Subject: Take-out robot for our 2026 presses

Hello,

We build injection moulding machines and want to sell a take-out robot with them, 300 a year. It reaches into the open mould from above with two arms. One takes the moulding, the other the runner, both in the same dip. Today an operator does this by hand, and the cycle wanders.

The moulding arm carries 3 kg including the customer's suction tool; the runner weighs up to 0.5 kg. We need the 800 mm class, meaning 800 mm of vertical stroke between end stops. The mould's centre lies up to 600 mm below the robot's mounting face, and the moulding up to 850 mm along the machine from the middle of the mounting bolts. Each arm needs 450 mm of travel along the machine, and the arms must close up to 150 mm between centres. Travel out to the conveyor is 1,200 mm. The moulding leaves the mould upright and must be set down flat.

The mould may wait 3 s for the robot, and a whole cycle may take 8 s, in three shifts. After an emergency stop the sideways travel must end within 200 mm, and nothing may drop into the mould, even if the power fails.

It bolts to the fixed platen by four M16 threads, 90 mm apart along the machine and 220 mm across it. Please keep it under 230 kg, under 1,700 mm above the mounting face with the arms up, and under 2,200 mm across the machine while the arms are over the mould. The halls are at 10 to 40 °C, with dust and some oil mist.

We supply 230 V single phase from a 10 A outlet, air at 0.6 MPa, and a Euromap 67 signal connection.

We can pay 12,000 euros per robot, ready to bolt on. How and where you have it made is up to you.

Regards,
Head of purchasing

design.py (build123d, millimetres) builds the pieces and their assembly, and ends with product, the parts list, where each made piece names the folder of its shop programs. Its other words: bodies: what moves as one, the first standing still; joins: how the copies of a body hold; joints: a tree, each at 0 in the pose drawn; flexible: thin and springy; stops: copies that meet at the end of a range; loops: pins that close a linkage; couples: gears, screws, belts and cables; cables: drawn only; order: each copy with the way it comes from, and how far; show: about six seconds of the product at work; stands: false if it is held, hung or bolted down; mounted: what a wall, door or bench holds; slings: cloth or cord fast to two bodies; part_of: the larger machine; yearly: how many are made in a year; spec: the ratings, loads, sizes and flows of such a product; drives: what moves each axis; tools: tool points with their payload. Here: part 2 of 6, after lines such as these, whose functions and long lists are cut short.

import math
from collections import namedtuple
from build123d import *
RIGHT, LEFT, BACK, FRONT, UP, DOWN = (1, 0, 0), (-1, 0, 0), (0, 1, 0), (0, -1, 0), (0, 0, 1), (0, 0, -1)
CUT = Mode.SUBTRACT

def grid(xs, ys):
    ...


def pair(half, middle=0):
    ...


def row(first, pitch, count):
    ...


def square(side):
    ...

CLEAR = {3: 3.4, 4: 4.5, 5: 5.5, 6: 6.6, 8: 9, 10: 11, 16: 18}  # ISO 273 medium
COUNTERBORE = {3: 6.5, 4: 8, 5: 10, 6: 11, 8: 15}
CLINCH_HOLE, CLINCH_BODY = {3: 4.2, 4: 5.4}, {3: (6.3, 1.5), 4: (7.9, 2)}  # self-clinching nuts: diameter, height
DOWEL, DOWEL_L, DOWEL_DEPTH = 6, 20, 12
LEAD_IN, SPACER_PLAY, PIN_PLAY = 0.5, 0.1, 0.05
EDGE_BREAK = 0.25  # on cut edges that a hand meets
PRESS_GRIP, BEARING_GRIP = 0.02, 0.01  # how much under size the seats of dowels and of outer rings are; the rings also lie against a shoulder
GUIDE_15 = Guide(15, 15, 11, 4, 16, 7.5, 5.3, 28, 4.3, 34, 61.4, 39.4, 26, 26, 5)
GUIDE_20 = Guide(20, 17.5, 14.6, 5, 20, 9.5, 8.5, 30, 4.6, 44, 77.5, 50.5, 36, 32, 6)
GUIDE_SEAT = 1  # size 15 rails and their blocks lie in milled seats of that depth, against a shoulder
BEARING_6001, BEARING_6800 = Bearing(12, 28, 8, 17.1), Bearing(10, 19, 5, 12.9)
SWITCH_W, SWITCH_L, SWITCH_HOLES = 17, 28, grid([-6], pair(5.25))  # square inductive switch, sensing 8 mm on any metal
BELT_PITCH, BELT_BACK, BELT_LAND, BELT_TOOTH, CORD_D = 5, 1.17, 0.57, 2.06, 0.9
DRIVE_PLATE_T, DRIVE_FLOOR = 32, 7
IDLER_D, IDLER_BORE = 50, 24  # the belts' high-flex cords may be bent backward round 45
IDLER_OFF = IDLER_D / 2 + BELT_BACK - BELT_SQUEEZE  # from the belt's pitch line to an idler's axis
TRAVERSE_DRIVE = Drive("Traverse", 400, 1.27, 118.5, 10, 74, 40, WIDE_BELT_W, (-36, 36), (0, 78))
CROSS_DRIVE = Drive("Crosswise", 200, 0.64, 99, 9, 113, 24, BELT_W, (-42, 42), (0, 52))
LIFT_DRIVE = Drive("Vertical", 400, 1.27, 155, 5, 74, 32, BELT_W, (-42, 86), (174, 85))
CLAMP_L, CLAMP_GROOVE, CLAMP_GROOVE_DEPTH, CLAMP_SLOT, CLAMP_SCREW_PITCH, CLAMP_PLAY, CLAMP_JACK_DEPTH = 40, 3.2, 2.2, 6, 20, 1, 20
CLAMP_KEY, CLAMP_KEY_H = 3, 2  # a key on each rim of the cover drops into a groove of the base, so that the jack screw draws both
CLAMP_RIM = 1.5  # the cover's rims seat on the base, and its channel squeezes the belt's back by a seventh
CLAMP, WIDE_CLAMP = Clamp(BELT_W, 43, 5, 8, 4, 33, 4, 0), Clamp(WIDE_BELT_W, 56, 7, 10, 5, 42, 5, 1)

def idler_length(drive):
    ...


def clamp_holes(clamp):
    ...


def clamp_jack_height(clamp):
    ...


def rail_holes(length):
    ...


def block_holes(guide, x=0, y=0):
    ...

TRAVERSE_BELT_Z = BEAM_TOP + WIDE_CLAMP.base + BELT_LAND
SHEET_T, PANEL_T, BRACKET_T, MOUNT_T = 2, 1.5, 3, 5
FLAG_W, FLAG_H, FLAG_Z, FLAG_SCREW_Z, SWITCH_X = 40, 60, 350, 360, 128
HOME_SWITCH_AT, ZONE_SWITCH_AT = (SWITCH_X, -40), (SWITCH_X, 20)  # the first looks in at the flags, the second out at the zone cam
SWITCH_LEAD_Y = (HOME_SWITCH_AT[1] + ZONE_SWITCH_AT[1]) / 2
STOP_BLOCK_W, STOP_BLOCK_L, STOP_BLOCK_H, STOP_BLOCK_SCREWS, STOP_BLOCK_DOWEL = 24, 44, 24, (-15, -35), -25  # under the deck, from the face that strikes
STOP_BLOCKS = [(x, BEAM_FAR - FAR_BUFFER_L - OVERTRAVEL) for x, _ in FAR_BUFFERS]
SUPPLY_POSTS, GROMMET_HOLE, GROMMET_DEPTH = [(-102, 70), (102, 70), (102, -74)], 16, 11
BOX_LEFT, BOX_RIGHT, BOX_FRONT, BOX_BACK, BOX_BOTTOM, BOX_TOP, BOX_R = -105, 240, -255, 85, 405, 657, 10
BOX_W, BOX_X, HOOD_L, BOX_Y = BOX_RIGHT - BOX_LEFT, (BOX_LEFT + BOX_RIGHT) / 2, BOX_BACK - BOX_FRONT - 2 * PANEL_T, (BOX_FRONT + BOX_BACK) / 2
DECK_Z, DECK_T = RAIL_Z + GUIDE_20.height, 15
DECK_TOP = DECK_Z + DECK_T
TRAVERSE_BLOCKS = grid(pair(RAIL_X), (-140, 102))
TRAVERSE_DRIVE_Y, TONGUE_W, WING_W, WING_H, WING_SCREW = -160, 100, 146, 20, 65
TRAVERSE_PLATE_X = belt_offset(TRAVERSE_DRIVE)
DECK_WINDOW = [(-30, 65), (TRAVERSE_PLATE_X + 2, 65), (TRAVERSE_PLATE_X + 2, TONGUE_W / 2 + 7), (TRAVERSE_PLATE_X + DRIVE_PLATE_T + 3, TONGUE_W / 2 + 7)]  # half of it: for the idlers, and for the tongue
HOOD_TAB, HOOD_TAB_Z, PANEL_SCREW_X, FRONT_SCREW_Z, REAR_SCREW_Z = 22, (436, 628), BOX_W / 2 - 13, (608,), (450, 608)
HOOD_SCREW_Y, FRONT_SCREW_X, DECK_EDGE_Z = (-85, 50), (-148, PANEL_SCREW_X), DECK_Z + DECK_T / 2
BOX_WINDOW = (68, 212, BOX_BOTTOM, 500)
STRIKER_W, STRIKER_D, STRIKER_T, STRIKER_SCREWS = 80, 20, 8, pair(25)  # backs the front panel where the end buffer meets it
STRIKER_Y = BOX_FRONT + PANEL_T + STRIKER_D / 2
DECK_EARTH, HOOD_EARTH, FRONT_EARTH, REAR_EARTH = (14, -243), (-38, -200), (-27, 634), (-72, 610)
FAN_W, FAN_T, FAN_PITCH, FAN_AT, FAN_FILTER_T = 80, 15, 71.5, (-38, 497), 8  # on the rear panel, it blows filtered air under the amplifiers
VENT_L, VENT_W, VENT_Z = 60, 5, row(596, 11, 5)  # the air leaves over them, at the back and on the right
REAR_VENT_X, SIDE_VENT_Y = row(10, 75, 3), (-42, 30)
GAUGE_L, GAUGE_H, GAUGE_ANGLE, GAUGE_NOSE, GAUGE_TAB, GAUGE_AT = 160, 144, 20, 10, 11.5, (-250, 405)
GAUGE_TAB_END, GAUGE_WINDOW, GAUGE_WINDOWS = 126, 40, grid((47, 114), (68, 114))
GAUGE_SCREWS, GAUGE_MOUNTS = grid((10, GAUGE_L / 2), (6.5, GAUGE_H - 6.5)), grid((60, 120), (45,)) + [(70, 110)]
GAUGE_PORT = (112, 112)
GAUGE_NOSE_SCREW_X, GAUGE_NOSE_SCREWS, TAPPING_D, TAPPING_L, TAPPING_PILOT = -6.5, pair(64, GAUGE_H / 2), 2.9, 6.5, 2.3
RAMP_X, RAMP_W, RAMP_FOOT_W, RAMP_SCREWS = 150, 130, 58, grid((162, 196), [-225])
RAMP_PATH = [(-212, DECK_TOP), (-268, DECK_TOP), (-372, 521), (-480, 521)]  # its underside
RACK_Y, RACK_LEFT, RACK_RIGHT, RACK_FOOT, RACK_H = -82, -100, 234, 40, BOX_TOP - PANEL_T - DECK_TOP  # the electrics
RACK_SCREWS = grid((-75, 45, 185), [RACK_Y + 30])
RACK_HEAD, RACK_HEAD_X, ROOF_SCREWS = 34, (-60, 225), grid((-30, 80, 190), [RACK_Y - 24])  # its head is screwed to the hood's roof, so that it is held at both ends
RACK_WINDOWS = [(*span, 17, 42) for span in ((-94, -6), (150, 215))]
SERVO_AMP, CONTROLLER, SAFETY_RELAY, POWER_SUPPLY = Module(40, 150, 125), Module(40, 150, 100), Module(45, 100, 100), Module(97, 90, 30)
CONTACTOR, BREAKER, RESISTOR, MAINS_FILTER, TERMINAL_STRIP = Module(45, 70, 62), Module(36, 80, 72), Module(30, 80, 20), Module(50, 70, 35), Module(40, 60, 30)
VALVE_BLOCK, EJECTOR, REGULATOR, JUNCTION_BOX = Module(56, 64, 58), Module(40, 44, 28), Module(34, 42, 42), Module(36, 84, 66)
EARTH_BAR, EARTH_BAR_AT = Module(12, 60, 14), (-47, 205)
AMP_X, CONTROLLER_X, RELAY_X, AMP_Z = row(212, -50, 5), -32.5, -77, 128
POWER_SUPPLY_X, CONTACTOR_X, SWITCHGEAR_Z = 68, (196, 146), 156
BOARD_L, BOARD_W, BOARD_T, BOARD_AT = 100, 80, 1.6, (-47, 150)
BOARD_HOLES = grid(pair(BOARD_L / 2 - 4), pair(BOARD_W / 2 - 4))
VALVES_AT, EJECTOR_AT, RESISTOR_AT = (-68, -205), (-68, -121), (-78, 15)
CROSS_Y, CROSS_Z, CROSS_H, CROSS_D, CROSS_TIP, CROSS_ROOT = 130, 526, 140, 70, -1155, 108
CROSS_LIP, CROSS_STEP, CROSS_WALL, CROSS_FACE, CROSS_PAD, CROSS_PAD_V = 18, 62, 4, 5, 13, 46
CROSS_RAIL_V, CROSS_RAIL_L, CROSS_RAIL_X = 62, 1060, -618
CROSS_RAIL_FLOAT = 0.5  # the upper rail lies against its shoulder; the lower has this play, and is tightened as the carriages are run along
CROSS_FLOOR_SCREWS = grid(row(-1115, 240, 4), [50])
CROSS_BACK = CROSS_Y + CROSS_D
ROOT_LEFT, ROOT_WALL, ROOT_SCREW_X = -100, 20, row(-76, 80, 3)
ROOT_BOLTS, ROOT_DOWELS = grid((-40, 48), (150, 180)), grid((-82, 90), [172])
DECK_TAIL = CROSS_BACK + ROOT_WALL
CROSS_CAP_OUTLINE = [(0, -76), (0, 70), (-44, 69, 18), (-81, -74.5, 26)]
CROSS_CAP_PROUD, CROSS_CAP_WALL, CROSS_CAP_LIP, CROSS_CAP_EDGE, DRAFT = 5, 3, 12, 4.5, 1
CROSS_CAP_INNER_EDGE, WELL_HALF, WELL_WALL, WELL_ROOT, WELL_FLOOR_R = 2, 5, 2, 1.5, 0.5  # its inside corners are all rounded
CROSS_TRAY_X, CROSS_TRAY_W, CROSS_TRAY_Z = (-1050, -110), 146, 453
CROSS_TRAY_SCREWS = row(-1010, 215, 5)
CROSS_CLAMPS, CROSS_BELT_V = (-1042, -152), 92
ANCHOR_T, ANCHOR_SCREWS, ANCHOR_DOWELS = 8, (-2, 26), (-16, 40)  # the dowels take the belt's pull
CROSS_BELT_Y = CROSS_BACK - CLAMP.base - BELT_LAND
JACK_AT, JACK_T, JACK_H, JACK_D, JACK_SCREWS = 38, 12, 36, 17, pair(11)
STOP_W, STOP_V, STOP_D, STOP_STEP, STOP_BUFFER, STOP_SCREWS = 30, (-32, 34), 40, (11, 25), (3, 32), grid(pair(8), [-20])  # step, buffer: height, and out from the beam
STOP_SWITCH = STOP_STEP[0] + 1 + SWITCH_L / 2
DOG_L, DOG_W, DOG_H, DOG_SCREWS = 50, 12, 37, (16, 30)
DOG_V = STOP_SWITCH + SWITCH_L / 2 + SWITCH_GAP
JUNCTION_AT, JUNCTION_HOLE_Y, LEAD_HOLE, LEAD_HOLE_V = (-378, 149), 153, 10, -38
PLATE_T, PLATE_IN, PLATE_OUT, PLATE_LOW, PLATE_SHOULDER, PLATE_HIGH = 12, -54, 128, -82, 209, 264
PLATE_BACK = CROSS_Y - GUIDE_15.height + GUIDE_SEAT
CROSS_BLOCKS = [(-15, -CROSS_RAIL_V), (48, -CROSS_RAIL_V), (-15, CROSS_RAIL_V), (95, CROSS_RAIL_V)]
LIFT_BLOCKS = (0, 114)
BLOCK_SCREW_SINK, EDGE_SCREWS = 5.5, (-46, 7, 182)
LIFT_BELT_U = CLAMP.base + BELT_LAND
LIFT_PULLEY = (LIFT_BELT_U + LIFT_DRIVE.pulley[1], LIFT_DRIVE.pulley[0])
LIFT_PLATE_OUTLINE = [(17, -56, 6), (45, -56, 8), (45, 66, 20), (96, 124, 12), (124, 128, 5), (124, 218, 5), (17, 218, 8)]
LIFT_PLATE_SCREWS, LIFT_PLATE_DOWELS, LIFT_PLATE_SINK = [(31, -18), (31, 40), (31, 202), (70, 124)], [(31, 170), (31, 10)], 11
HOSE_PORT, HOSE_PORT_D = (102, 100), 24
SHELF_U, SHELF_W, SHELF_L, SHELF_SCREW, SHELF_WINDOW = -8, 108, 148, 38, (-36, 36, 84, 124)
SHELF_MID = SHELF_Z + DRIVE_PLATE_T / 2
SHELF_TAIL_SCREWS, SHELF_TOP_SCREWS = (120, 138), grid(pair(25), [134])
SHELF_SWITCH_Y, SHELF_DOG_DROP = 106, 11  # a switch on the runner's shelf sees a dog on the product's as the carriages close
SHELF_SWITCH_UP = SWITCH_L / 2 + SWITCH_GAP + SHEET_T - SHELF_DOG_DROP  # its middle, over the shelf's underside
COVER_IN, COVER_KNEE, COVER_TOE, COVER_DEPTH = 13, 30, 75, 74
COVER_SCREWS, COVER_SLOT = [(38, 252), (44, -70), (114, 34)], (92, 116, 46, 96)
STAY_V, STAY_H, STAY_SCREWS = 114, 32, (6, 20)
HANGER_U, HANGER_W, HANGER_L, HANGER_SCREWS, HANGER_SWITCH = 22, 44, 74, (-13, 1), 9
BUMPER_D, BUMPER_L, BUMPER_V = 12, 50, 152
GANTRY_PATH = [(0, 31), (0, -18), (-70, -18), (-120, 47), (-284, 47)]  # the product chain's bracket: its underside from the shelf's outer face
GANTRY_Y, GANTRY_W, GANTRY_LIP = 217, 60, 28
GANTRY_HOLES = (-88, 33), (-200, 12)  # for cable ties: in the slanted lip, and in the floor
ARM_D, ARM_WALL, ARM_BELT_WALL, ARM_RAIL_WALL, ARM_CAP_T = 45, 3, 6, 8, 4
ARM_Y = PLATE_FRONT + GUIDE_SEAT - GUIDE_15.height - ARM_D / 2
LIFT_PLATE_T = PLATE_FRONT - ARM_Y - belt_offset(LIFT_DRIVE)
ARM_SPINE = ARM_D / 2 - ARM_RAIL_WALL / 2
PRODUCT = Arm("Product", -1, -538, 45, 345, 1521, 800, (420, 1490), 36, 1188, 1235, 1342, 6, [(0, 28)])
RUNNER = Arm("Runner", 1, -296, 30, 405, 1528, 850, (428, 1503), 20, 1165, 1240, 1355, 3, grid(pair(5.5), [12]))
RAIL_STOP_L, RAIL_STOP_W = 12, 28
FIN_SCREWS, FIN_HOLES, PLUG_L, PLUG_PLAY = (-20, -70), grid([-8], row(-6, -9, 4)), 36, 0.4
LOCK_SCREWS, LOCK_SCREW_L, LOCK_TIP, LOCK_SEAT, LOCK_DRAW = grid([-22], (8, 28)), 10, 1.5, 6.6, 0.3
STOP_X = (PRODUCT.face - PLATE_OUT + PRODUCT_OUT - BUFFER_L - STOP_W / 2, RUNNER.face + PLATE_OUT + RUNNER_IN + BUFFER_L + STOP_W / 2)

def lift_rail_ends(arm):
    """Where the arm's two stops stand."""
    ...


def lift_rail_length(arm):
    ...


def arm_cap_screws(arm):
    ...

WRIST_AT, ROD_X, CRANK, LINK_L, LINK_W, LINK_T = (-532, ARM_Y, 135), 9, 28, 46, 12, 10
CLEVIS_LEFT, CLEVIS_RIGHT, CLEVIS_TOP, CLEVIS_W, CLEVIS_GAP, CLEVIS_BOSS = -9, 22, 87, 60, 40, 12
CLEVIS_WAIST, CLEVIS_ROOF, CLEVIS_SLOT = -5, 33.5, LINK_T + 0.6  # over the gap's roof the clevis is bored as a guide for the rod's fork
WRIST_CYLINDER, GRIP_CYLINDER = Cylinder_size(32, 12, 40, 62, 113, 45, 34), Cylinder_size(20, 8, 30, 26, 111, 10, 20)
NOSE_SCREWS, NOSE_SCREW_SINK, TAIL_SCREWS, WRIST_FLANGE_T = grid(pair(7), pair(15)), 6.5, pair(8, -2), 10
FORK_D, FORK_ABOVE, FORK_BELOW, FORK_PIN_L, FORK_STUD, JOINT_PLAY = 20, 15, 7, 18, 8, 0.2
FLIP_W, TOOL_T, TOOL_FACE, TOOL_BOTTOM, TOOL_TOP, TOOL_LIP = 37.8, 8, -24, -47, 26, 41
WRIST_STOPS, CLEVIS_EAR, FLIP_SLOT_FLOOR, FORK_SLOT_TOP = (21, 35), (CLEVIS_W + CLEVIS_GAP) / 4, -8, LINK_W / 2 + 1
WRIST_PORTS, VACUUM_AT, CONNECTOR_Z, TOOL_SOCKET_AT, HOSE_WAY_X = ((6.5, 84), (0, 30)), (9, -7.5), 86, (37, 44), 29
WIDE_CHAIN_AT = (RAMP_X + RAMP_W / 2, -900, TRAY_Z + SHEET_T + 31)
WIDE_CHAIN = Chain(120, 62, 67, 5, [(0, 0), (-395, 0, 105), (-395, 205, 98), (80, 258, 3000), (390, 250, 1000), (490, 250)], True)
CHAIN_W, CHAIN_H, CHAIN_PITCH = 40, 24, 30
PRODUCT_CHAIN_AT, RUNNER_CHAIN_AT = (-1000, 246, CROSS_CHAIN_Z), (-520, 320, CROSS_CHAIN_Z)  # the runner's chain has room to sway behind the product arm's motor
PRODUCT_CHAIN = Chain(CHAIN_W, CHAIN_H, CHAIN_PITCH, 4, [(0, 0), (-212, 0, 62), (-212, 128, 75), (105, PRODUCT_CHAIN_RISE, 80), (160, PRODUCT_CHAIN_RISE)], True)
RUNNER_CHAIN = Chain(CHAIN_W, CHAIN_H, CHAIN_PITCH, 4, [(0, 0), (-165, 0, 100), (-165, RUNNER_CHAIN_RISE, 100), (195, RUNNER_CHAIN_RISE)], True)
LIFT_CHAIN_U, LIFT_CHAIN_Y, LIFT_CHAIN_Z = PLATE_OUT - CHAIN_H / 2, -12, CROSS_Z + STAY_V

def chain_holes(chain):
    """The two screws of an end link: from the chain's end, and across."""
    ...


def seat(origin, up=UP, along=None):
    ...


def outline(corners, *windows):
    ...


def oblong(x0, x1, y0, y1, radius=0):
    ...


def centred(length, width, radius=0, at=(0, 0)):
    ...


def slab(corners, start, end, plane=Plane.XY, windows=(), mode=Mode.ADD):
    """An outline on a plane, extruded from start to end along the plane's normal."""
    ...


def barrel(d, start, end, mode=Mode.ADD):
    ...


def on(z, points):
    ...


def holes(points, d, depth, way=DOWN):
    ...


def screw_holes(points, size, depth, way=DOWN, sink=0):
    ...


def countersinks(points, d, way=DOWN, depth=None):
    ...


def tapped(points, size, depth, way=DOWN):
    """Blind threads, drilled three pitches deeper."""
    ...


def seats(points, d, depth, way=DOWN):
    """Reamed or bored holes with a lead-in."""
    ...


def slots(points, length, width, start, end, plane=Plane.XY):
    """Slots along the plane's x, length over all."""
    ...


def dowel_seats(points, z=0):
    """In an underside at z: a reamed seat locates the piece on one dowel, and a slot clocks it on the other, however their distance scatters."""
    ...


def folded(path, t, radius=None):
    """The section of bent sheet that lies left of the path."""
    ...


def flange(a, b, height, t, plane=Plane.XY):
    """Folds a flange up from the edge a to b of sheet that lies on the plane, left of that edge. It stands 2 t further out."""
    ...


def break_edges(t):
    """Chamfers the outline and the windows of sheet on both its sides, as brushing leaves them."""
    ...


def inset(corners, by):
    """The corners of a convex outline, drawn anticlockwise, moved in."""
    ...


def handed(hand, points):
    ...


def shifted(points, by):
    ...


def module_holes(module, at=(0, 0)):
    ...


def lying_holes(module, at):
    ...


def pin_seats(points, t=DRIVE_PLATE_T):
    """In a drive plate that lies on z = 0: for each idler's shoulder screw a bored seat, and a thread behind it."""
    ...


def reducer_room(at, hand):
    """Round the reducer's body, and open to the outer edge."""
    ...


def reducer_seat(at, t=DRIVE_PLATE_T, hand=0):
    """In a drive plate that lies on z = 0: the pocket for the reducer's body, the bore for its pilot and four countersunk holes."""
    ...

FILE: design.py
# ---- Belt clamps and idlers
def clamp_base(clamp):
    with BuildPart() as base:
        slab(centred(CLAMP_L, clamp.w), 0, clamp.base)
        for x in row(-(CLAMP_L - BELT_PITCH) / 2, BELT_PITCH, CLAMP_L // BELT_PITCH):  # grooves for the teeth of an HTD 5M belt
            slab(centred(CLAMP_GROOVE, clamp.w, 0, (x, 0)), clamp.base - CLAMP_GROOVE_DEPTH, clamp.base, mode=CUT)
        slots(clamp_holes(clamp), CLEAR[clamp.screw] + CLAMP_SLOT + 2 * clamp.run_out, CLEAR[clamp.screw], 0, clamp.base)
    return base.part


def clamp_cover(clamp):
    step = (clamp.across - COUNTERBORE[clamp.screw] - 1) / 2
    with BuildPart() as cover:
        slab(centred(CLAMP_L, clamp.w, 2), -CLAMP_RIM, clamp.cover)
        slab(centred(CLAMP_KEY, clamp.w, 0, (BELT_PITCH / 2, 0)), -CLAMP_RIM - CLAMP_KEY_H, 0)
        slab(centred(CLAMP_L, clamp.belt + CLAMP_PLAY), -CLAMP_RIM - CLAMP_KEY_H, 0, mode=CUT)
        for side in (-1, 1):  # steps for the screw heads
            slab(oblong(*pair(CLAMP_L), side * step, side * clamp.w), clamp.cover - clamp.screw, clamp.cover, mode=CUT)
        slots(clamp_holes(clamp), CLEAR[clamp.screw] + CLAMP_SLOT, CLEAR[clamp.screw], -CLAMP_RIM, clamp.cover)
        tapped([(CLAMP_L / 2, 0, clamp.cover / 2)], clamp.jack, CLAMP_JACK_DEPTH, LEFT)
    return cover.part


def make_clamp_base():
    return clamp_base(CLAMP)


def make_wide_clamp_base():
    return clamp_base(WIDE_CLAMP)


def make_clamp_cover():
    return clamp_cover(CLAMP)


def make_wide_clamp_cover():
    return clamp_cover(WIDE_CLAMP)


def idler(drive):
    length = idler_length(drive)
    with BuildPart() as roller:
        barrel(IDLER_D, 0, length)
        chamfer(roller.edges().filter_by(GeomType.CIRCLE), LEAD_IN)
        barrel(IDLER_BORE, 0, length, CUT)
        for z, way in ((0, UP), (length, DOWN)):  # seats for 6001 bearings
            seats([(0, 0, z)], BEARING_6001.outside - BEARING_GRIP, BEARING_6001.width, way)
    return roller.part


def make_idler():
    return idler(LIFT_DRIVE)


def make_wide_idler():
    return idler(TRAVERSE_DRIVE)


def spacer(bearing, length):
    """Bears on a bearing's inner ring only."""
    with BuildPart() as tube:
        barrel(int(bearing.ring), 0, length)
        barrel(bearing.bore + SPACER_PLAY, 0, length, CUT)
    return tube.part


def make_idler_sleeve():
    return spacer(BEARING_6001, idler_length(LIFT_DRIVE) - 2 * BEARING_6001.width)


def make_wide_idler_sleeve():
    return spacer(BEARING_6001, idler_length(TRAVERSE_DRIVE) - 2 * BEARING_6001.width)


def make_wrist_sleeve():
    return spacer(BEARING_6800, FLIP_W - 2 * BEARING_6800.width)


# ---- Traverse carriage and control box
def traverse_switches():
    return [seat((*at, DECK_Z), DOWN, way) for at, way in ((HOME_SWITCH_AT, LEFT), (ZONE_SWITCH_AT, RIGHT))]


def stop_block_holes(along):
    return [(x, y + at) for x, y in STOP_BLOCKS for at in along]


def make_deck():
    """The traverse carriage, which is also the control box's floor."""
    left, right, front, back = BOX_LEFT + PANEL_T, BOX_RIGHT - PANEL_T, BOX_FRONT + PANEL_T, BOX_BACK - PANEL_T
    window = [(x, TRAVERSE_DRIVE_Y + side * y, 3) for side in (-1, 1) for x, y in DECK_WINDOW[::-side]]
    with BuildPart() as deck:
        slab([(left, front, 2), (right, front, 2), (right, back, 2), (CROSS_ROOT, back, 10), (CROSS_ROOT, DECK_TAIL, 5), (left, DECK_TAIL, 5)], 0, DECK_T, windows=[window])
        screw_holes([(x + a, y + b, DECK_T) for x, y in TRAVERSE_BLOCKS for b, a in block_holes(GUIDE_20)], 5, DECK_T, sink=8)
        holes(on(DECK_T, grid([TRAVERSE_PLATE_X + DRIVE_PLATE_T / 2], pair(WING_SCREW, TRAVERSE_DRIVE_Y))), 6, DECK_T)
        holes(on(DECK_T, ROOT_BOLTS), 8, DECK_T)
        seats(on(DECK_T, ROOT_DOWELS + stop_block_holes([STOP_BLOCK_DOWEL])), DOWEL - PRESS_GRIP, DECK_T)
        screw_holes(on(DECK_T, stop_block_holes(STOP_BLOCK_SCREWS)), 6, DECK_T)
        screw_holes(on(DECK_T, grid(STRIKER_SCREWS, [STRIKER_Y])), 5, DECK_T)
        holes(on(DECK_T, RAMP_SCREWS + RACK_SCREWS), 5, DECK_T)
        holes(on(DECK_T, module_holes(VALVE_BLOCK, VALVES_AT) + module_holes(EJECTOR, EJECTOR_AT) + module_holes(RESISTOR, RESISTOR_AT) + [DECK_EARTH]), 4, DECK_T)
        holes(on(DECK_T, [tuple((switch * Pos(p)).position)[:2] for switch in traverse_switches() for p in SWITCH_HOLES]), 3, DECK_T)
        holes([(SWITCH_X, SWITCH_LEAD_Y, DECK_T)], LEAD_HOLE, DECK_T)
        for x, way in ((left, RIGHT), (right, LEFT)):
            tapped([(x, y, DECK_T / 2) for y in HOOD_SCREW_Y], 4, 9, way)
        tapped([(BOX_X + x, front, DECK_T / 2) for x in FRONT_SCREW_X], 4, 9, BACK)
    return deck.part


def make_striker():
    with BuildPart() as striker:
        slab(centred(STRIKER_W, STRIKER_D, 2), 0, STRIKER_T)
        holes(on(STRIKER_T, grid(STRIKER_SCREWS, [0])), 5, STRIKER_T)
    return striker.part


def make_traverse_drive_plate():
    """x along the belt, y up from its pitch line. Its tongue reaches down through the deck."""
    deck, axis = DECK_TOP - TRAVERSE_BELT_Z, TRAVERSE_DRIVE.pulley[1]
    half = [(TONGUE_W / 2, 8, 3), (TONGUE_W / 2, deck, 6.5), (WING_W / 2, deck), (WING_W / 2, deck + WING_H), (TONGUE_W / 2 - 7, deck + WING_H, 8), (TONGUE_W / 2 - 7, axis + 42, 24)]
    with BuildPart() as plate:
        slab(half + handed(-1, half[::-1]), 0, DRIVE_PLATE_T)
        reducer_seat(TRAVERSE_DRIVE.pulley)
        pin_seats(grid(TRAVERSE_DRIVE.idlers, [IDLER_OFF]))
        screw_holes([(x, deck + WING_H, DRIVE_PLATE_T / 2) for x in pair(WING_SCREW)], 6, WING_H, FRONT)
    return plate.part


def make_hood(brushed=True):
    """From the middle of the box's floor plan, at its lower edge."""
    half, height = BOX_W / 2, BOX_TOP - BOX_BOTTOM
    low, high = (z - BOX_BOTTOM for z in HOOD_TAB_Z)
    edge = HOOD_L / 2 - 2 * PANEL_T
    with BuildPart() as hood:
        slab(folded([(half, 0), (half, height), (-half, height), (-half, 0)], PANEL_T, BOX_R - PANEL_T), *pair(HOOD_L / 2), Plane.XZ)
        for side in (-1, 1):
            wall = Plane((side * half, 0, 0), x_dir=(0, -side, 0), z_dir=(-side, 0, 0))
            for end in (-1, 1):  # tabs for the panels, with reliefs
                slab(handed(end, oblong(edge, HOOD_L, low - 2, high + 2)), 0, PANEL_T, wall, mode=CUT)
                for z in (low - 2, high):
                    slab(handed(end, oblong(edge - 2, HOOD_L, z, z + 2)), 0, PANEL_T, wall, mode=CUT)
                flange(*[(end * edge, z) for z in (low, high)[::end]], HOOD_TAB, PANEL_T, wall)
            screw_holes([(side * half, y - BOX_Y, DECK_EDGE_Z - BOX_BOTTOM) for y in HOOD_SCREW_Y], 4, PANEL_T, (-side, 0, 0))
        for end, heights in ((-1, FRONT_SCREW_Z), (1, REAR_SCREW_Z)):
            holes([(x, end * HOOD_L / 2, z - BOX_BOTTOM) for x, z in grid(pair(PANEL_SCREW_X), heights)], CLINCH_HOLE[4], PANEL_T, (0, -end, 0))
        slots([(y - BOX_Y, z - BOX_BOTTOM) for y, z in grid(SIDE_VENT_Y, VENT_Z[:-1])], VENT_L, VENT_W, half - PANEL_T, half, Plane.YZ)
        screw_holes([(x - BOX_X, y - BOX_Y, height) for x, y in ROOF_SCREWS], 5, PANEL_T)
        gauge = (GAUGE_AT[0] - BOX_Y, GAUGE_AT[1] - BOX_BOTTOM)
        holes([(-half, y, z) for y, z in shifted(GAUGE_MOUNTS, gauge)], CLINCH_HOLE[4], PANEL_T, RIGHT)
        holes([(-half, y, z) for y, z in shifted([GAUGE_PORT], gauge)], GROMMET_HOLE, PANEL_T, RIGHT)
        holes([(HOOD_EARTH[0] - BOX_X, HOOD_EARTH[1] - BOX_Y, height)], 4, PANEL_T)
        if brushed:
            break_edges(PANEL_T)
    return hood.part


def box_panel(bottom, heights, earth):
    """From the box's middle and its lower edge. Its window is open below, so that it lifts off the cables."""
    top, (x0, x1, sill, lintel) = BOX_TOP - BOX_BOTTOM, BOX_WINDOW
    with BuildPart(mode=Mode.PRIVATE) as panel:
        edge = [(-BOX_W / 2, bottom - BOX_BOTTOM, 1), (BOX_W / 2, bottom - BOX_BOTTOM, 1), (BOX_W / 2, top, BOX_R), (-BOX_W / 2, top, BOX_R)]
        slab(edge, 0, PANEL_T)
        slab(oblong(x0 - BOX_X, x1 - BOX_X, sill - BOX_BOTTOM - 10, lintel - BOX_BOTTOM, 3), 0, PANEL_T, mode=CUT)
        holes([(earth[0] - BOX_X, earth[1] - BOX_BOTTOM, PANEL_T)], 4, PANEL_T)
        screw_holes(on(PANEL_T, grid(pair(PANEL_SCREW_X), [z - BOX_BOTTOM for z in heights])), 4, PANEL_T)
    return panel.part


def make_front_panel(brushed=True):
    """The box's door for service. Behind it lie the board, the earth bar and the valves, and the ends of all lines that go with the hood."""
    with BuildPart() as panel:
        add(box_panel(BOX_BOTTOM, FRONT_SCREW_Z, FRONT_EARTH))
        screw_holes(on(PANEL_T, grid(FRONT_SCREW_X, [DECK_EDGE_Z - BOX_BOTTOM])), 4, PANEL_T)
        if brushed:
            break_edges(PANEL_T)
    return panel.part


def make_rear_panel(brushed=True):
    fan = (FAN_AT[0] - BOX_X, FAN_AT[1] - BOX_BOTTOM)
    with BuildPart() as panel:
        add(box_panel(DECK_TOP + 0.5, REAR_SCREW_Z, REAR_EARTH))
        holes([(*fan, PANEL_T)], FAN_W - 4, PANEL_T)
        screw_holes(on(PANEL_T, shifted(square(FAN_PITCH), fan)), 4, PANEL_T)
        slots([(x - BOX_X, z - BOX_BOTTOM) for x, z in grid(REAR_VENT_X, VENT_Z)], VENT_L, VENT_W, 0, PANEL_T)
        if brushed:
            break_edges(PANEL_T)
    return panel.part


def gauge_face():
    """The slanted face of the gauge housing, in the housing's frame: x runs toward the box's front corner."""
    way = Vector(math.sin(math.radians(GAUGE_ANGLE)), -math.cos(math.radians(GAUGE_ANGLE)))
    return Plane(Vector(-GAUGE_NOSE, 0) - way * GAUGE_L, x_dir=way, z_dir=way.cross(Vector(UP)))


def make_gauge_housing():
    """A folded wedge on the box's side wall, which turns the vacuum switches toward the operator."""
    face, t = gauge_face(), PANEL_T
    back, base = Plane((0, 0, 0), x_dir=UP, z_dir=LEFT), inset(oblong(0, GAUGE_H, 0, face.origin.Y), 2 * t)
    with BuildPart() as housing:
        slab(base, 0, t, back)
        for a, b in (base[1:3], (base[3], base[0])):  # top and bottom, trimmed to the slant
            flange(a, b, GAUGE_L, t, back)
        slab(oblong(-GAUGE_L, 2 * GAUGE_L, 0, GAUGE_H), -2 * t, GAUGE_L, face, mode=CUT)
        for z, way, ends in ((0, UP, (4, GAUGE_TAB_END)), (GAUGE_H, DOWN, (GAUGE_TAB_END, 4))):  # tabs for the panel
            wall = Plane((0, 0, z), x_dir=RIGHT, z_dir=way)
            flange(*[wall.to_local_coords(face.from_local_coords((x, z, -2 * t))) for x in ends], GAUGE_TAB, t, wall)
        flange(*base[:2], GAUGE_NOSE - 0.5, t, back)
        flange(*base[2:], -face.origin.X - 1, t, back)
        holes([face.from_local_coords(p) for p in GAUGE_SCREWS], CLINCH_HOLE[3], t, -face.z_dir)
        screw_holes([(0, y, z) for y, z in GAUGE_MOUNTS], 4, t, LEFT)
        holes([(0, *GAUGE_PORT)], GROMMET_HOLE + 10, t, LEFT)
        holes([(GAUGE_NOSE_SCREW_X, 0, z) for z in GAUGE_NOSE_SCREWS], TAPPING_PILOT, t, BACK)
    return housing.part


def make_gauge_panel():
    with BuildPart() as panel:
        slab(oblong(0, GAUGE_L, 0, GAUGE_H, 2), 0, PANEL_T, windows=[centred(GAUGE_WINDOW - 4, GAUGE_WINDOW - 4, 1, GAUGE_WINDOWS[1])])
        screw_holes(on(PANEL_T, GAUGE_SCREWS), 3, PANEL_T)
        for x, y in GAUGE_WINDOWS[:1] + GAUGE_WINDOWS[2:]:  # knock-outs for three more switches
            for side in pair(GAUGE_WINDOW / 2):
                slab(centred(GAUGE_WINDOW - 5, 1.5, 0, (x, y + side)), 0, PANEL_T, mode=CUT)
                slab(centred(1.5, GAUGE_WINDOW - 5, 0, (x + side, y)), 0, PANEL_T, mode=CUT)
    return panel.part


def rack_threads():
    """The tapped holes of the electrics rack: x, and height over the deck."""
    modules = [(SERVO_AMP, (x, AMP_Z)) for x in AMP_X] + [(CONTROLLER, (CONTROLLER_X, AMP_Z)), (SAFETY_RELAY, (RELAY_X, AMP_Z))]
    modules += [(POWER_SUPPLY, (POWER_SUPPLY_X, SWITCHGEAR_Z)), *[(CONTACTOR, (x, SWITCHGEAR_Z)) for x in CONTACTOR_X]]
    return [p for module, at in modules for p in module_holes(module, at)] + lying_holes(EARTH_BAR, EARTH_BAR_AT)


def make_rack(brushed=True):
    neck, radius = RACK_H - MOUNT_T, 1.25 * MOUNT_T
    with BuildPart() as rack:
        slab(folded([(-RACK_HEAD, neck), (0, neck), (0, 0), (RACK_FOOT, 0)], MOUNT_T, radius), RACK_LEFT, RACK_RIGHT, Plane.YZ)
        for span in ((RACK_LEFT, RACK_HEAD_X[0]), (RACK_HEAD_X[1], RACK_RIGHT)):  # clear of the hood's corners, and a way for the leads that go with it
            slab(oblong(*span, -RACK_HEAD, MOUNT_T), neck - radius - 1.25, RACK_H, mode=CUT)
        holes([(x, y - RACK_Y, RACK_H) for x, y in ROOF_SCREWS], 5, MOUNT_T)
        screw_holes([(x, y - RACK_Y, 0) for x, y in RACK_SCREWS], 5, MOUNT_T, UP)
        for window in RACK_WINDOWS:
            slab(oblong(*window, 6), -MOUNT_T, 0, Plane.XZ, mode=CUT)
        holes([(x, 0, z) for x, z in rack_threads()], 4, MOUNT_T, BACK)
        holes([(x, 0, z) for x, z in shifted(BOARD_HOLES, BOARD_AT)], 3, MOUNT_T, BACK)
        if brushed:
            break_edges(MOUNT_T)
    return rack.part


def make_io_board():
    with BuildPart() as board:
        slab(centred(BOARD_L, BOARD_W), 0, BOARD_T)
        holes(on(BOARD_T, BOARD_HOLES), 3.2, BOARD_T)
    return board.part


def make_chain_ramp():
    """Carries the wide chain's moving end. From its left edge at the box's front, on the deck."""
    path = [(y - BOX_FRONT, z - DECK_TOP) for y, z in RAMP_PATH[::-1]]
    with BuildPart() as ramp:
        slab(folded(path, BRACKET_T), 0, RAMP_W, Plane.YZ)
        rise = Vector(0, *path[1]) - Vector(0, *path[2])
        slope = Plane(Vector(0, *path[2]), x_dir=RIGHT, z_dir=rise.cross(Vector(RIGHT)))
        slab(oblong(RAMP_FOOT_W, 2 * RAMP_W, -28, 100, 6), -10, 60, slope, mode=CUT)  # the foot passes the front window
        screw_holes([(x - RAMP_X, y - BOX_FRONT, 0) for x, y in RAMP_SCREWS], 5, BRACKET_T, UP)
        end = WIDE_CHAIN_AT[1] + WIDE_CHAIN.path[-1][0] - BOX_FRONT
        screw_holes([(RAMP_W / 2 + across, end - along, path[0][1]) for along, across in chain_holes(WIDE_CHAIN)], 5, BRACKET_T, UP)
        slots([(RAMP_W / 2, -rise.length * 0.75), (RAMP_W / 2, -rise.length * 0.3)], 36, 6, -1, BRACKET_T + 1, slope)  # for lacing the cables
    return ramp.part


# ---- Crosswise beam
def root_section():
    """y from the rail seats, z from the beam's middle."""
    low, seat_v, back = DECK_TOP - CROSS_Z, -CROSS_H / 2, CROSS_D + ROOT_WALL
    return [(0, low, 1), (back, low, 1), (back, CROSS_STEP - 2, 6), (CROSS_D, CROSS_STEP - 2, 1), (CROSS_D, seat_v, 1), (0, seat_v, 1)]


def make_root_bracket():
    base = CROSS_Z - CROSS_H / 2 - DECK_TOP
    with BuildPart() as bracket:
        slab(root_section(), ROOT_LEFT, CROSS_ROOT, Plane.YZ)
        screw_holes([(x, y - CROSS_Y, -CROSS_H / 2) for x, y in ROOT_BOLTS], 8, base, sink=base - 13)
        dowel_seats([(x, y - CROSS_Y) for x, y in ROOT_DOWELS], DECK_TOP - CROSS_Z)
        screw_holes([(x, CROSS_D + ROOT_WALL, v) for x, v in grid(ROOT_SCREW_X, pair(CROSS_PAD_V))], 8, ROOT_WALL, FRONT)
    return bracket.part


def cross_section():
    """The extrusion and its two chambers, with pads behind the rails and for the screws of the back."""
    top = CROSS_H / 2
    face = -GUIDE_SEAT
    edge = [(face, -top, 0.5), (CROSS_D, -top, 2), (CROSS_D, CROSS_STEP, 2), (CROSS_LIP, CROSS_STEP, 2), (CROSS_LIP, top, 1), (face, top, 0.5), (face, 1), (face + 0.8, 0), (face, -1)]
    chambers = []
    for hand, roof in ((1, CROSS_STEP - CROSS_WALL), (-1, top - CROSS_WALL - 1)):
        back, pad = CROSS_D - CROSS_WALL, CROSS_D - CROSS_PAD
        room = [(CROSS_FACE, 2), (back, 2), (back, CROSS_PAD_V - 16), (pad, CROSS_PAD_V - 9), (pad, roof), (CROSS_PAD, roof), (CROSS_PAD, CROSS_RAIL_V - 9), (CROSS_FACE, CROSS_RAIL_V - 16)]
        chambers.append([(y, hand * v, 2) for y, v in room])
    return edge, chambers


def junction_holes():
    return lying_holes(JUNCTION_BOX, JUNCTION_AT)


def anchor_holes(along):
    """The anchor at the tip is turned over."""
    return [(at, hand * x) for at, hand in zip(CROSS_CLAMPS, (-1, 1)) for x in along]

def make_cross_beam():
    edge, chambers = cross_section()
    with BuildPart() as beam:
        slab(edge, CROSS_TIP, CROSS_ROOT, Plane.YZ, chambers)
        chamfer(beam.edges().group_by(Axis.X)[-1], EDGE_BREAK)  # the root end lies open, and is deburred by hand
        for side, play in ((1, 0), (-1, CROSS_RAIL_FLOAT)):  # rail seats, each with a shoulder on its inner side
            slab(oblong(-GUIDE_SEAT, 0, side * (CROSS_RAIL_V - GUIDE_15.w / 2 - play), side * CROSS_H), CROSS_TIP, CROSS_ROOT, Plane.YZ, mode=CUT)
        tapped([(CROSS_RAIL_X + x, 0, v) for x, v in grid(rail_holes(CROSS_RAIL_L), pair(CROSS_RAIL_V))], 4, 8, BACK)
        holes([(at + x, CROSS_FACE, v) for at in STOP_X for x, v in STOP_SCREWS], 5, CROSS_FACE + GUIDE_SEAT, FRONT)
        holes([(at, CROSS_FACE, LEAD_HOLE_V) for at in STOP_X], LEAD_HOLE - 1, CROSS_FACE + GUIDE_SEAT, FRONT)
        holes([(x, CROSS_D, v) for x, v in grid(ROOT_SCREW_X, pair(CROSS_PAD_V))], 8, CROSS_PAD, FRONT)
        holes([(at + x, CROSS_D, CROSS_PAD_V) for at, x in anchor_holes(ANCHOR_SCREWS)], 6, CROSS_PAD, FRONT)
        seats([(at + x, CROSS_D, CROSS_PAD_V) for at, x in anchor_holes(ANCHOR_DOWELS)], DOWEL - PRESS_GRIP, CROSS_PAD, FRONT)
        holes([(x, CROSS_D, -CROSS_PAD_V) for x in CROSS_TRAY_SCREWS], 5, CROSS_PAD, FRONT)
        holes([(x, y - CROSS_Y, -CROSS_H / 2) for x, y in junction_holes()], 4, CROSS_WALL + 1, UP)
        holes([(JUNCTION_AT[0], JUNCTION_HOLE_Y - CROSS_Y, -CROSS_H / 2)], 15, CROSS_WALL + 1, UP)
        holes(on(-CROSS_H / 2, CROSS_FLOOR_SCREWS), 5, CROSS_WALL + 1, UP)
        tapped([(CROSS_TIP, CROSS_D - CROSS_PAD / 2, v) for v in pair(CROSS_PAD_V)], 5, 12, RIGHT)
    return beam.part


def cross_cap_body(wall, radius):
    """The crosswise cap's outside, or with a wall taken off, its hollow. Every side has draft toward the nose."""
    side = [(*p, c[2] - wall) if c[2:] else (0, p[1]) for p, c in zip(inset(CROSS_CAP_OUTLINE, wall), CROSS_CAP_OUTLINE)]
    low, high, slope = wall - CROSS_D - CROSS_CAP_PROUD, CROSS_CAP_PROUD - wall, 100 * math.tan(math.radians(DRAFT))
    with BuildPart(mode=Mode.PRIVATE) as body:
        slab(side, low, high)
        slab([(0, low), (0, high), (-100, high - slope), (-100, low + slope)], -CROSS_H, CROSS_H, Plane.XZ, mode=Mode.INTERSECT)
        fillet([edge for edge in body.edges() if edge.center().X < -1 and edge.bounding_box().size.Z < 10], radius)
    return body.part


def make_cross_cap():
    """From the beam's end: x along it, y up, z toward the arms from the rail seats."""
    wall, z, half = CROSS_CAP_WALL, CROSS_PAD / 2 - CROSS_D, WELL_HALF + WELL_WALL
    with BuildPart() as hollow:
        add(cross_cap_body(wall, CROSS_CAP_INNER_EDGE))
        for v in pair(CROSS_PAD_V):  # wells for its two screws
            extrude(Plane.YZ * outline([(v - half, z - 20), (v + half, z - 20), (v + half, z + half, half - 1), (v - half, z + half, half - 1)]), 100, dir=LEFT, taper=-DRAFT, mode=CUT)
            fillet([edge for edge in hollow.edges(Select.NEW) if edge.center().X < -1], WELL_ROOT)
    with BuildPart() as cap:
        add(cross_cap_body(0, CROSS_CAP_EDGE))
        add(hollow.part, mode=CUT)
        extrude(Plane.YZ * outline(oblong(0, CROSS_RAIL_V - GUIDE_15.w / 2 - 1, CROSS_CAP_PROUD - wall, CROSS_CAP_PROUD)), CROSS_CAP_LIP, dir=RIGHT, taper=DRAFT)
        screw_holes([(0, v, z) for v in pair(CROSS_PAD_V)], 5, wall, LEFT)
        for v in pair(CROSS_PAD_V):
            extrude(Plane.YZ.offset(-wall) * outline(oblong(*pair(WELL_HALF, v), z - 8, z + WELL_HALF, 4)), 100, dir=LEFT, taper=-DRAFT / 2, mode=CUT)
            fillet(cap.faces(Select.LAST).sort_by(Axis.X)[-1].outer_wire().edges(), WELL_FLOOR_R)
    return cap.part


def make_cross_tray(brushed=True):
    with BuildPart() as tray:
        height = CROSS_Z - CROSS_PAD_V - CROSS_TRAY_Z
        slab(folded([(0, height + 10), (0, 0), (CROSS_TRAY_W, 0), (CROSS_TRAY_W, 20)], SHEET_T), *CROSS_TRAY_X, Plane.YZ)
        screw_holes([(x, 0, height) for x in CROSS_TRAY_SCREWS], 5, SHEET_T, BACK)
        screw_holes([(x - along, y - CROSS_BACK + across, 0) for x, y, _ in (PRODUCT_CHAIN_AT, RUNNER_CHAIN_AT) for along, across in chain_holes(PRODUCT_CHAIN)], 4, SHEET_T, UP)
        if brushed:
            break_edges(SHEET_T)
    return tray.part


def make_belt_anchor():
    """From the middle of the clamp that it carries."""
    foot = CROSS_PAD_V - CROSS_BELT_V
    with BuildPart() as anchor:
        slab(oblong(-CLAMP_L / 2 - 3, JACK_AT + JACK_T / 2 + 3, foot - 11, CLAMP.w / 2 + 1, 3), 0, ANCHOR_T)
        holes(on(ANCHOR_T, clamp_holes(CLAMP)), 4, ANCHOR_T)
        screw_holes(on(ANCHOR_T, grid(ANCHOR_SCREWS, [foot])), 6, ANCHOR_T)
        holes(on(ANCHOR_T, grid(ANCHOR_DOWELS, [foot])), DOWEL + PIN_PLAY, ANCHOR_T)
        screw_holes(on(ANCHOR_T, grid([JACK_AT], JACK_SCREWS)), 5, ANCHOR_T)
    return anchor.part


def make_jack_block():
    with BuildPart() as block:
        slab(centred(JACK_T, JACK_H, 1), 0, JACK_D)
        tapped(on(0, grid([0], JACK_SCREWS)), 5, 10, UP)
        screw_holes([(JACK_T / 2, 0, clamp_jack_height(CLAMP))], CLAMP.jack, JACK_T, LEFT)
    return block.part


def make_stop_bracket():
    """Serves at either end of the crosswise beam: its buffer goes on the side toward the carriage, and the switch stands on its step."""
    with BuildPart() as bracket:
        slab(oblong(*pair(STOP_W / 2), *STOP_V, 2), 0, STOP_D)
        slab(oblong(*pair(STOP_W), STOP_STEP[0], STOP_V[1]), STOP_STEP[1], STOP_D, mode=CUT)
        screw_holes(on(STOP_D, STOP_SCREWS), 5, STOP_D, sink=STOP_D - 14)
        holes([(STOP_W / 2, *STOP_BUFFER)], 5, STOP_W, LEFT)
        tapped([(y, STOP_SWITCH + x, STOP_STEP[1]) for x, y in SWITCH_HOLES], 3, 9)
    return bracket.part


def make_limit_dog():
    """From its corner: x along the leg that the switch sees, z up the leg that is screwed on."""
    with BuildPart() as dog:
        slab(folded([(0, DOG_H), (0, 0), (DOG_L, 0)], SHEET_T), *pair(DOG_W / 2), Plane.XZ)
        screw_holes([(0, 0, z) for z in DOG_SCREWS], 4, SHEET_T, RIGHT)
    return dog.part


# ---- Carriages
def carriage_plate(arm):
    """x from the arm's belt face, y up from the crosswise beam's middle, z toward the arm."""
    h, t, half = arm.hand, PLATE_T, GUIDE_15.block_w / 2
    edge = [(PLATE_IN, PLATE_LOW, 2), (COVER_TOE + 10, PLATE_LOW, 5), (PLATE_OUT, 0, 5), (PLATE_OUT, PLATE_HIGH, 3), (COVER_IN, PLATE_HIGH, 3), (COVER_IN, PLATE_SHOULDER, 9), (PLATE_IN, PLATE_SHOULDER, 3)]
    with BuildPart() as plate:
        slab(handed(h, edge), 0, t)
        slab(reducer_room(LIFT_PULLEY, h), 0, t, mode=CUT)
        fillet(plate.edges(Select.NEW).filter_by(Axis.Z), 2)  # the corners of its mouth
        for v in pair(CROSS_RAIL_V):  # seats for the blocks, which lie against the upper shoulder of each, and against the inner one in front
            slab(oblong(*pair(2 * PLATE_OUT), v - half - 4, v + half), 0, GUIDE_SEAT, mode=CUT)
        slab(handed(h, oblong(-arm.w / 2 - half, -arm.w / 2 + half + 1, PLATE_LOW, PLATE_SHOULDER)), t - GUIDE_SEAT, t, mode=CUT)
        holes(on(t, handed(h, [HOSE_PORT])), HOSE_PORT_D, t)
        screw_holes(on(t, handed(h, [p for at in CROSS_BLOCKS for p in block_holes(GUIDE_15, *at)])), 4, t, sink=BLOCK_SCREW_SINK)
        screw_holes(on(0, handed(h, [p for v in LIFT_BLOCKS for p in block_holes(GUIDE_15, -arm.w / 2, v)])), 4, t, UP, sink=BLOCK_SCREW_SINK)
        screw_holes(on(t, handed(h, grid(pair(SHELF_SCREW, SHELF_U), [SHELF_MID - CROSS_Z]))), 6, t, sink=6.5)
        holes(on(t, handed(h, LIFT_PLATE_SCREWS)), 6, t)
        seats(on(t, handed(h, LIFT_PLATE_DOWELS)), DOWEL - PRESS_GRIP, t)
        holes(on(t, handed(h, COVER_SCREWS)), 4, t)
        tapped([(h * PLATE_OUT, at + v, t / 2) for at, screws in ((STAY_V, STAY_SCREWS), (DOG_V, DOG_SCREWS)) for v in screws], 4, 9, (-h, 0, 0))
        tapped([(h * (HANGER_U + u), PLATE_LOW, t / 2) for u in HANGER_SCREWS], 4, 9, BACK)
        if arm is RUNNER:
            tapped([(h * PLATE_IN, BUMPER_V, t / 2)], 5, 10, (h, 0, 0))
            tapped([(h * PLATE_IN, v, t / 2) for v in EDGE_SCREWS], 4, 9, (h, 0, 0))
    return plate.part


def make_product_carriage():
    return carriage_plate(PRODUCT)


def make_runner_carriage():
    return carriage_plate(RUNNER)


def make_runner_drive_plate():
    with BuildPart() as plate:
        slab(LIFT_PLATE_OUTLINE, 0, LIFT_PLATE_T)
        reducer_seat(LIFT_PULLEY, LIFT_PLATE_T, RUNNER.hand)
        pin_seats(grid([LIFT_BELT_U + IDLER_OFF], LIFT_DRIVE.idlers), LIFT_PLATE_T)
        screw_holes(on(LIFT_PLATE_T, LIFT_PLATE_SCREWS), 6, LIFT_PLATE_T, sink=LIFT_PLATE_SINK)
        dowel_seats(LIFT_PLATE_DOWELS)
    return plate.part


def make_product_drive_plate():
    with BuildPart() as plate:
        add(make_runner_drive_plate())
        mirror(about=Plane.YZ, mode=Mode.REPLACE)
    return plate.part


def make_motor_shelf():
    """Hangs behind a carriage, face down: y runs back from the carriage, and z = 0 is its top."""
    belt = CROSS_BELT_Y - PLATE_BACK
    with BuildPart() as shelf:
        slab(oblong(*pair(SHELF_W / 2), 0, SHELF_L, 2), 0, DRIVE_PLATE_T, windows=[oblong(*SHELF_WINDOW, 10)])
        reducer_seat((0, belt - CROSS_DRIVE.pulley[1]))
        pin_seats(grid(CROSS_DRIVE.idlers, [belt - IDLER_OFF]))
        tapped([(x, 0, DRIVE_PLATE_T / 2) for x in pair(SHELF_SCREW)], 6, 16, BACK)
        tapped([(SHELF_W / 2, y, DRIVE_PLATE_T / 2) for y in SHELF_TAIL_SCREWS], 5, 10, LEFT)
        tapped(on(0, SHELF_TOP_SCREWS), 5, 10, UP)
        tapped([(SHELF_W / 2, SHELF_SWITCH_Y + y, DRIVE_PLATE_T - SHELF_SWITCH_UP + x) for x, y in SWITCH_HOLES], 3, 9, LEFT)
        tapped([(-SHELF_W / 2, SHELF_SWITCH_Y, DRIVE_PLATE_T + SHELF_DOG_DROP - z) for z in DOG_SCREWS], 4, 9, RIGHT)
    return shelf.part


def make_product_cover(brushed=True):
    """Lies on its face: x out from the arm's belt face, y up, z toward the carriage."""
    t = PANEL_T
    edge = [(COVER_IN, PLATE_LOW + 2), (COVER_TOE, PLATE_LOW + 2), (PLATE_OUT - 0.5, COVER_KNEE), (PLATE_OUT - 0.5, PLATE_HIGH), (COVER_IN, PLATE_HIGH)]
    base = inset(edge, 2 * t)
    with BuildPart() as cover:
        slab(base, 0, t, windows=[oblong(*COVER_SLOT, 3)])
        for a, b in zip(map(Vector, base[1:4]), map(Vector, base[2:])):
            relief = (b - a).normalized() * t
            flange(a + relief, b - relief, COVER_DEPTH, t)
        screw_holes(on(t, COVER_SCREWS), 4, t)
        if brushed:
            break_edges(PANEL_T)
    return cover.part


def make_runner_cover(brushed=True):
    with BuildPart() as cover:
        add(make_product_cover(brushed))
        mirror(about=Plane.YZ, mode=Mode.REPLACE)
    return cover.part


def make_chain_gantry():
    """Carries the product carriage's chain. From the shelf's outer face and underside."""
    with BuildPart() as gantry:
        slab(folded(GANTRY_PATH[::-1], BRACKET_T), -GANTRY_W, 0, Plane.XZ)
        screw_holes([(0, PLATE_BACK + y - GANTRY_Y, DRIVE_PLATE_T / 2) for y in SHELF_TAIL_SCREWS], 5, BRACKET_T, LEFT)
        end, z = PRODUCT_CHAIN_AT[0] + PRODUCT_CHAIN.path[-1][0] - (PRODUCT.face - SHELF_U - SHELF_W / 2), GANTRY_PATH[-1][1]
        screw_holes([(end - along, PRODUCT_CHAIN_AT[1] - GANTRY_Y + across, z) for along, across in chain_holes(PRODUCT_CHAIN)], 4, BRACKET_T, UP)
        slots([(GANTRY_PATH[-2][0] - 35, GANTRY_W / 2)], 30, 6, z, z + BRACKET_T)  # for a cable tie
        for (high, low), start, stop in ((GANTRY_PATH[:2:-1], 40, 6), (GANTRY_PATH[3:1:-1], 14, 6)):  # lips that stiffen it and guide the cables
            run = Vector(low[0] - high[0], 0, low[1] - high[1])
            flange((start, 0), (run.length - stop, 0), GANTRY_LIP, BRACKET_T, Plane((high[0], 0, high[1]), x_dir=run, z_dir=run.cross(Vector(BACK))))
        holes([(GANTRY_HOLES[0][0], -2 * BRACKET_T, GANTRY_HOLES[0][1])], 7, BRACKET_T, BACK)
        holes([(*GANTRY_HOLES[1], z)], 7, BRACKET_T, UP)
    return gantry.part


def make_chain_tongue():
    """Carries the runner carriage's chain. From the shelf's middle at the carriage plate."""
    end, y = RUNNER_CHAIN_AT[0] + RUNNER_CHAIN.path[-1][0] - (RUNNER.face + SHELF_U), RUNNER_CHAIN_AT[1] - PLATE_BACK
    with BuildPart() as tongue:
        slab([(-SHELF_W / 2, SHELF_L - 26, 3), (SHELF_W / 2 - 8, SHELF_L - 26, 3), (SHELF_W / 2 - 8, SHELF_L, 10), (end + 5, y + CHAIN_W / 2, 3), (-SHELF_W / 2, y + CHAIN_W / 2, 3)], 0, BRACKET_T)
        screw_holes(on(BRACKET_T, SHELF_TOP_SCREWS), 5, BRACKET_T)
        screw_holes([(end - along, y + across, BRACKET_T) for along, across in chain_holes(RUNNER_CHAIN)], 4, BRACKET_T)
    return tongue.part


def make_chain_stay():
    """Holds a vertical chain's fixed end. x back from the chain's middle, y up from its end."""
    back = PLATE_BACK - LIFT_CHAIN_Y
    with BuildPart() as stay:
        slab(oblong(-CHAIN_W / 2, back, 0, STAY_H, 4), 0, BRACKET_T)
        screw_holes(on(BRACKET_T, grid([back - PLATE_T / 2], STAY_SCREWS)), 4, BRACKET_T)
        screw_holes([(across, along, BRACKET_T) for along, across in chain_holes(PRODUCT_CHAIN)], 4, BRACKET_T)
    return stay.part


def make_chain_fin():
    """Holds a vertical chain's moving end on the arm. x back from the chain's middle, y up from its end."""
    spine = ARM_Y + ARM_SPINE - LIFT_CHAIN_Y
    with BuildPart() as fin:
        slab([(-CHAIN_W / 2, 32, 4), (-CHAIN_W / 2, -50, 10), (spine - 20, -82, 10), (spine + 6, -82, 3), (spine + 6, -8, 3), (CHAIN_W / 2, 32, 4)], 0, BRACKET_T)
        screw_holes(on(BRACKET_T, grid([spine], FIN_SCREWS)), 4, BRACKET_T)
        holes(on(BRACKET_T, FIN_HOLES), 3.5, BRACKET_T)  # for lacing the hoses
        screw_holes([(across, along, BRACKET_T) for along, across in chain_holes(PRODUCT_CHAIN)], 4, BRACKET_T)
    return fin.part


def make_switch_hanger():
    """Under a carriage: y runs forward from the plate's back."""
    with BuildPart() as hanger:
        slab([(-HANGER_W / 2, 0, 2), (HANGER_W / 2, 0, 2), (HANGER_W / 2, HANGER_L, 3), (6, HANGER_L, 3), (6, 30, 6), (-HANGER_W / 2, 16, 3)], 0, BRACKET_T)
        screw_holes(on(BRACKET_T, grid(HANGER_SCREWS, [PLATE_T / 2])), 4, BRACKET_T)
        holes([(HANGER_SWITCH - x, PLATE_BACK - ARM_Y + y, BRACKET_T) for x, y in SWITCH_HOLES], 3, BRACKET_T)
    return hanger.part


# ---- Vertical arms
def arm_room(arm, play=0):
    """The profile's hollow: u from the belt face, y from its middle. With play, a plug that lies against its front wall."""
    return oblong(ARM_WALL - arm.w + play / 2, -ARM_BELT_WALL - play / 2, ARM_WALL - ARM_D / 2, ARM_D / 2 - ARM_RAIL_WALL - play, 1.5 + play)


def arm_section(arm):
    edge = oblong(-arm.w, 0, *pair(ARM_D / 2), 1.5)
    if arm is RUNNER:  # a line down its front
        edge[1:1] = [(x - arm.w / 2, depth - ARM_D / 2) for x, depth in ((-0.8, 0), (0, 0.6), (0.8, 0))]
    return handed(arm.hand, edge), handed(arm.hand, arm_room(arm))


def arm_profile(arm):
    h, length, middle = arm.hand, arm.top - arm.bottom, -arm.hand * arm.w / 2
    edge, room = arm_section(arm)
    low, high = (z - arm.bottom for z in lift_rail_ends(arm))
    with BuildPart() as profile:
        slab(edge, 0, length, windows=[room])
        rail = [(low + high) / 2 + z for z in rail_holes(lift_rail_length(arm))] + [low - RAIL_STOP_L / 2, high + RAIL_STOP_L / 2]
        holes([(middle, ARM_D / 2, z) for z in rail], 4, ARM_RAIL_WALL, FRONT)
        holes([(middle, -ARM_D / 2, arm.port_z - arm.bottom)], arm.port_d, ARM_WALL + 1.5, BACK)
        screw_holes([(middle + x, -ARM_D / 2, z) for x, z in arm.screws], arm.screw, ARM_WALL, BACK)
        holes([(h * u, ARM_D / 2, z) for u, z in LOCK_SCREWS], 6, ARM_RAIL_WALL, FRONT)
        tapped([(0, y, at - arm.bottom + z) for at in arm.clamps for z, y in clamp_holes(CLAMP)], 4, 7, (-h, 0, 0))
        tapped([(-h * arm.w, ARM_SPINE, arm.chain_z - arm.bottom + z) for z in FIN_SCREWS], 4, 7, (h, 0, 0))
        tapped(on(length, handed(h, arm_cap_screws(arm))), 4, 9)
        if arm is PRODUCT:
            x, z = TOOL_SOCKET_AT
            holes([(x, -ARM_D / 2, z)], 3, ARM_WALL, BACK)
            holes([(x, -ARM_D / 2, z + 10)], 6.5, ARM_WALL, BACK)
    return profile.part


def make_product_arm():
    return arm_profile(PRODUCT)


def make_runner_arm():
    return arm_profile(RUNNER)


def arm_cap(arm):
    """Closes the profile, and takes the belt's jack screw."""
    jack, half = clamp_jack_height(CLAMP), ARM_D / 2
    with BuildPart() as cap:
        slab(handed(arm.hand, [(-arm.w, -half, 1.5), (0, -half), (jack + 4.5, -8, 3), (jack + 4.5, 8, 3), (0, half + 2), (-arm.w, half + 2, 1.5)]), 0, ARM_CAP_T)
        screw_holes(on(ARM_CAP_T, handed(arm.hand, arm_cap_screws(arm) + [(jack, 0)])), 4, ARM_CAP_T)
    return cap.part


def make_product_arm_cap():
    return arm_cap(PRODUCT)


def make_runner_arm_cap():
    return arm_cap(RUNNER)


def arm_plug(arm):
    """The tongue that goes into the profile's lower end, with threads for the screws in front and seats for those behind."""
    cones = [(arm.hand * u, ARM_D / 2 - ARM_RAIL_WALL - PLUG_PLAY, z - LOCK_DRAW) for u, z in LOCK_SCREWS]
    with BuildPart(mode=Mode.PRIVATE) as plug:
        slab(handed(arm.hand, arm_room(arm, PLUG_PLAY)), 0, PLUG_L)
        tapped([(x - arm.hand * arm.w / 2, ARM_WALL - ARM_D / 2, z) for x, z in arm.screws], arm.screw, 11, BACK)
        holes(cones, 2, 6, FRONT)
        countersinks(cones, LOCK_SEAT, FRONT)
    return plug.part


# ---- Wrist
def make_wrist_mount():
    axis = WRIST_AT[0] + ROD_X - PRODUCT.face
    with BuildPart() as mount:
        slab(oblong(axis - WRIST_CYLINDER.w / 2, PRODUCT.w, *pair(WRIST_CYLINDER.d / 2), 2), -WRIST_FLANGE_T, 0)
        add(arm_plug(PRODUCT))
        slab(oblong(HOSE_WAY_X, PRODUCT.w + 10, -13, 9, 5.5), -WRIST_FLANGE_T, PLUG_L, mode=CUT)  # the hoses' way
        screw_holes(on(PLUG_L, grid([axis], TAIL_SCREWS)), 5, PLUG_L + WRIST_FLANGE_T)
    return mount.part


def make_clevis():
    """x and y as the wrist is seen from the front, z along its pivot. Its guide takes the link's side thrust, 220 N at most, off the piston rod."""
    half, guide, (left, right) = CLEVIS_W / 2, CLEVIS_TOP - CLEVIS_ROOF, pair(WRIST_CYLINDER.w / 2, ROD_X)
    with BuildPart() as clevis:
        boss = [(CLEVIS_WAIST, 13, 10), (-CLEVIS_BOSS, 5, 10), (-CLEVIS_BOSS, -CLEVIS_BOSS, CLEVIS_BOSS), (6, -CLEVIS_BOSS, 12), (CLEVIS_RIGHT, 6, 8)]
        head = [(CLEVIS_RIGHT, CLEVIS_TOP - 17, 10), (right, CLEVIS_TOP - 8, 3), (right, CLEVIS_TOP), (left, CLEVIS_TOP), (left, CLEVIS_TOP - 8, 3), (CLEVIS_LEFT, CLEVIS_TOP - 13, 10)]
        slab(boss + head + [(CLEVIS_LEFT, 40, 10), (CLEVIS_WAIST, 30, 10)], -half, half)
        slab(oblong(-30, CLEVIS_ROOF, *pair(CLEVIS_GAP / 2), 5.1), -30, 30, Plane.YZ, mode=CUT)
        seats([(0, 0, half)], BEARING_6800.bore, half)
        holes([(0, 0, -half)], 8, half, UP)
        seats([(ROD_X, CLEVIS_TOP, 0)], FORK_D, guide, FRONT)
        slab(oblong(ROD_X, right, CLEVIS_ROOF, CLEVIS_TOP), *pair(CLEVIS_SLOT / 2), mode=CUT)  # the link's way
        screw_holes([(ROD_X + x, CLEVIS_TOP, z) for x, z in NOSE_SCREWS], 4, guide, FRONT)
        holes([(ROD_X + x, CLEVIS_ROOF + NOSE_SCREW_SINK, z) for x, z in NOSE_SCREWS], COUNTERBORE[4], 2 * NOSE_SCREW_SINK, FRONT)
        tapped([(CLEVIS_WAIST, WRIST_STOPS[0], z) for z in pair(CLEVIS_EAR)], 5, 13, RIGHT)
        tapped([(CLEVIS_RIGHT, WRIST_STOPS[1], CLEVIS_EAR)], 5, 11, LEFT)
    return clevis.part
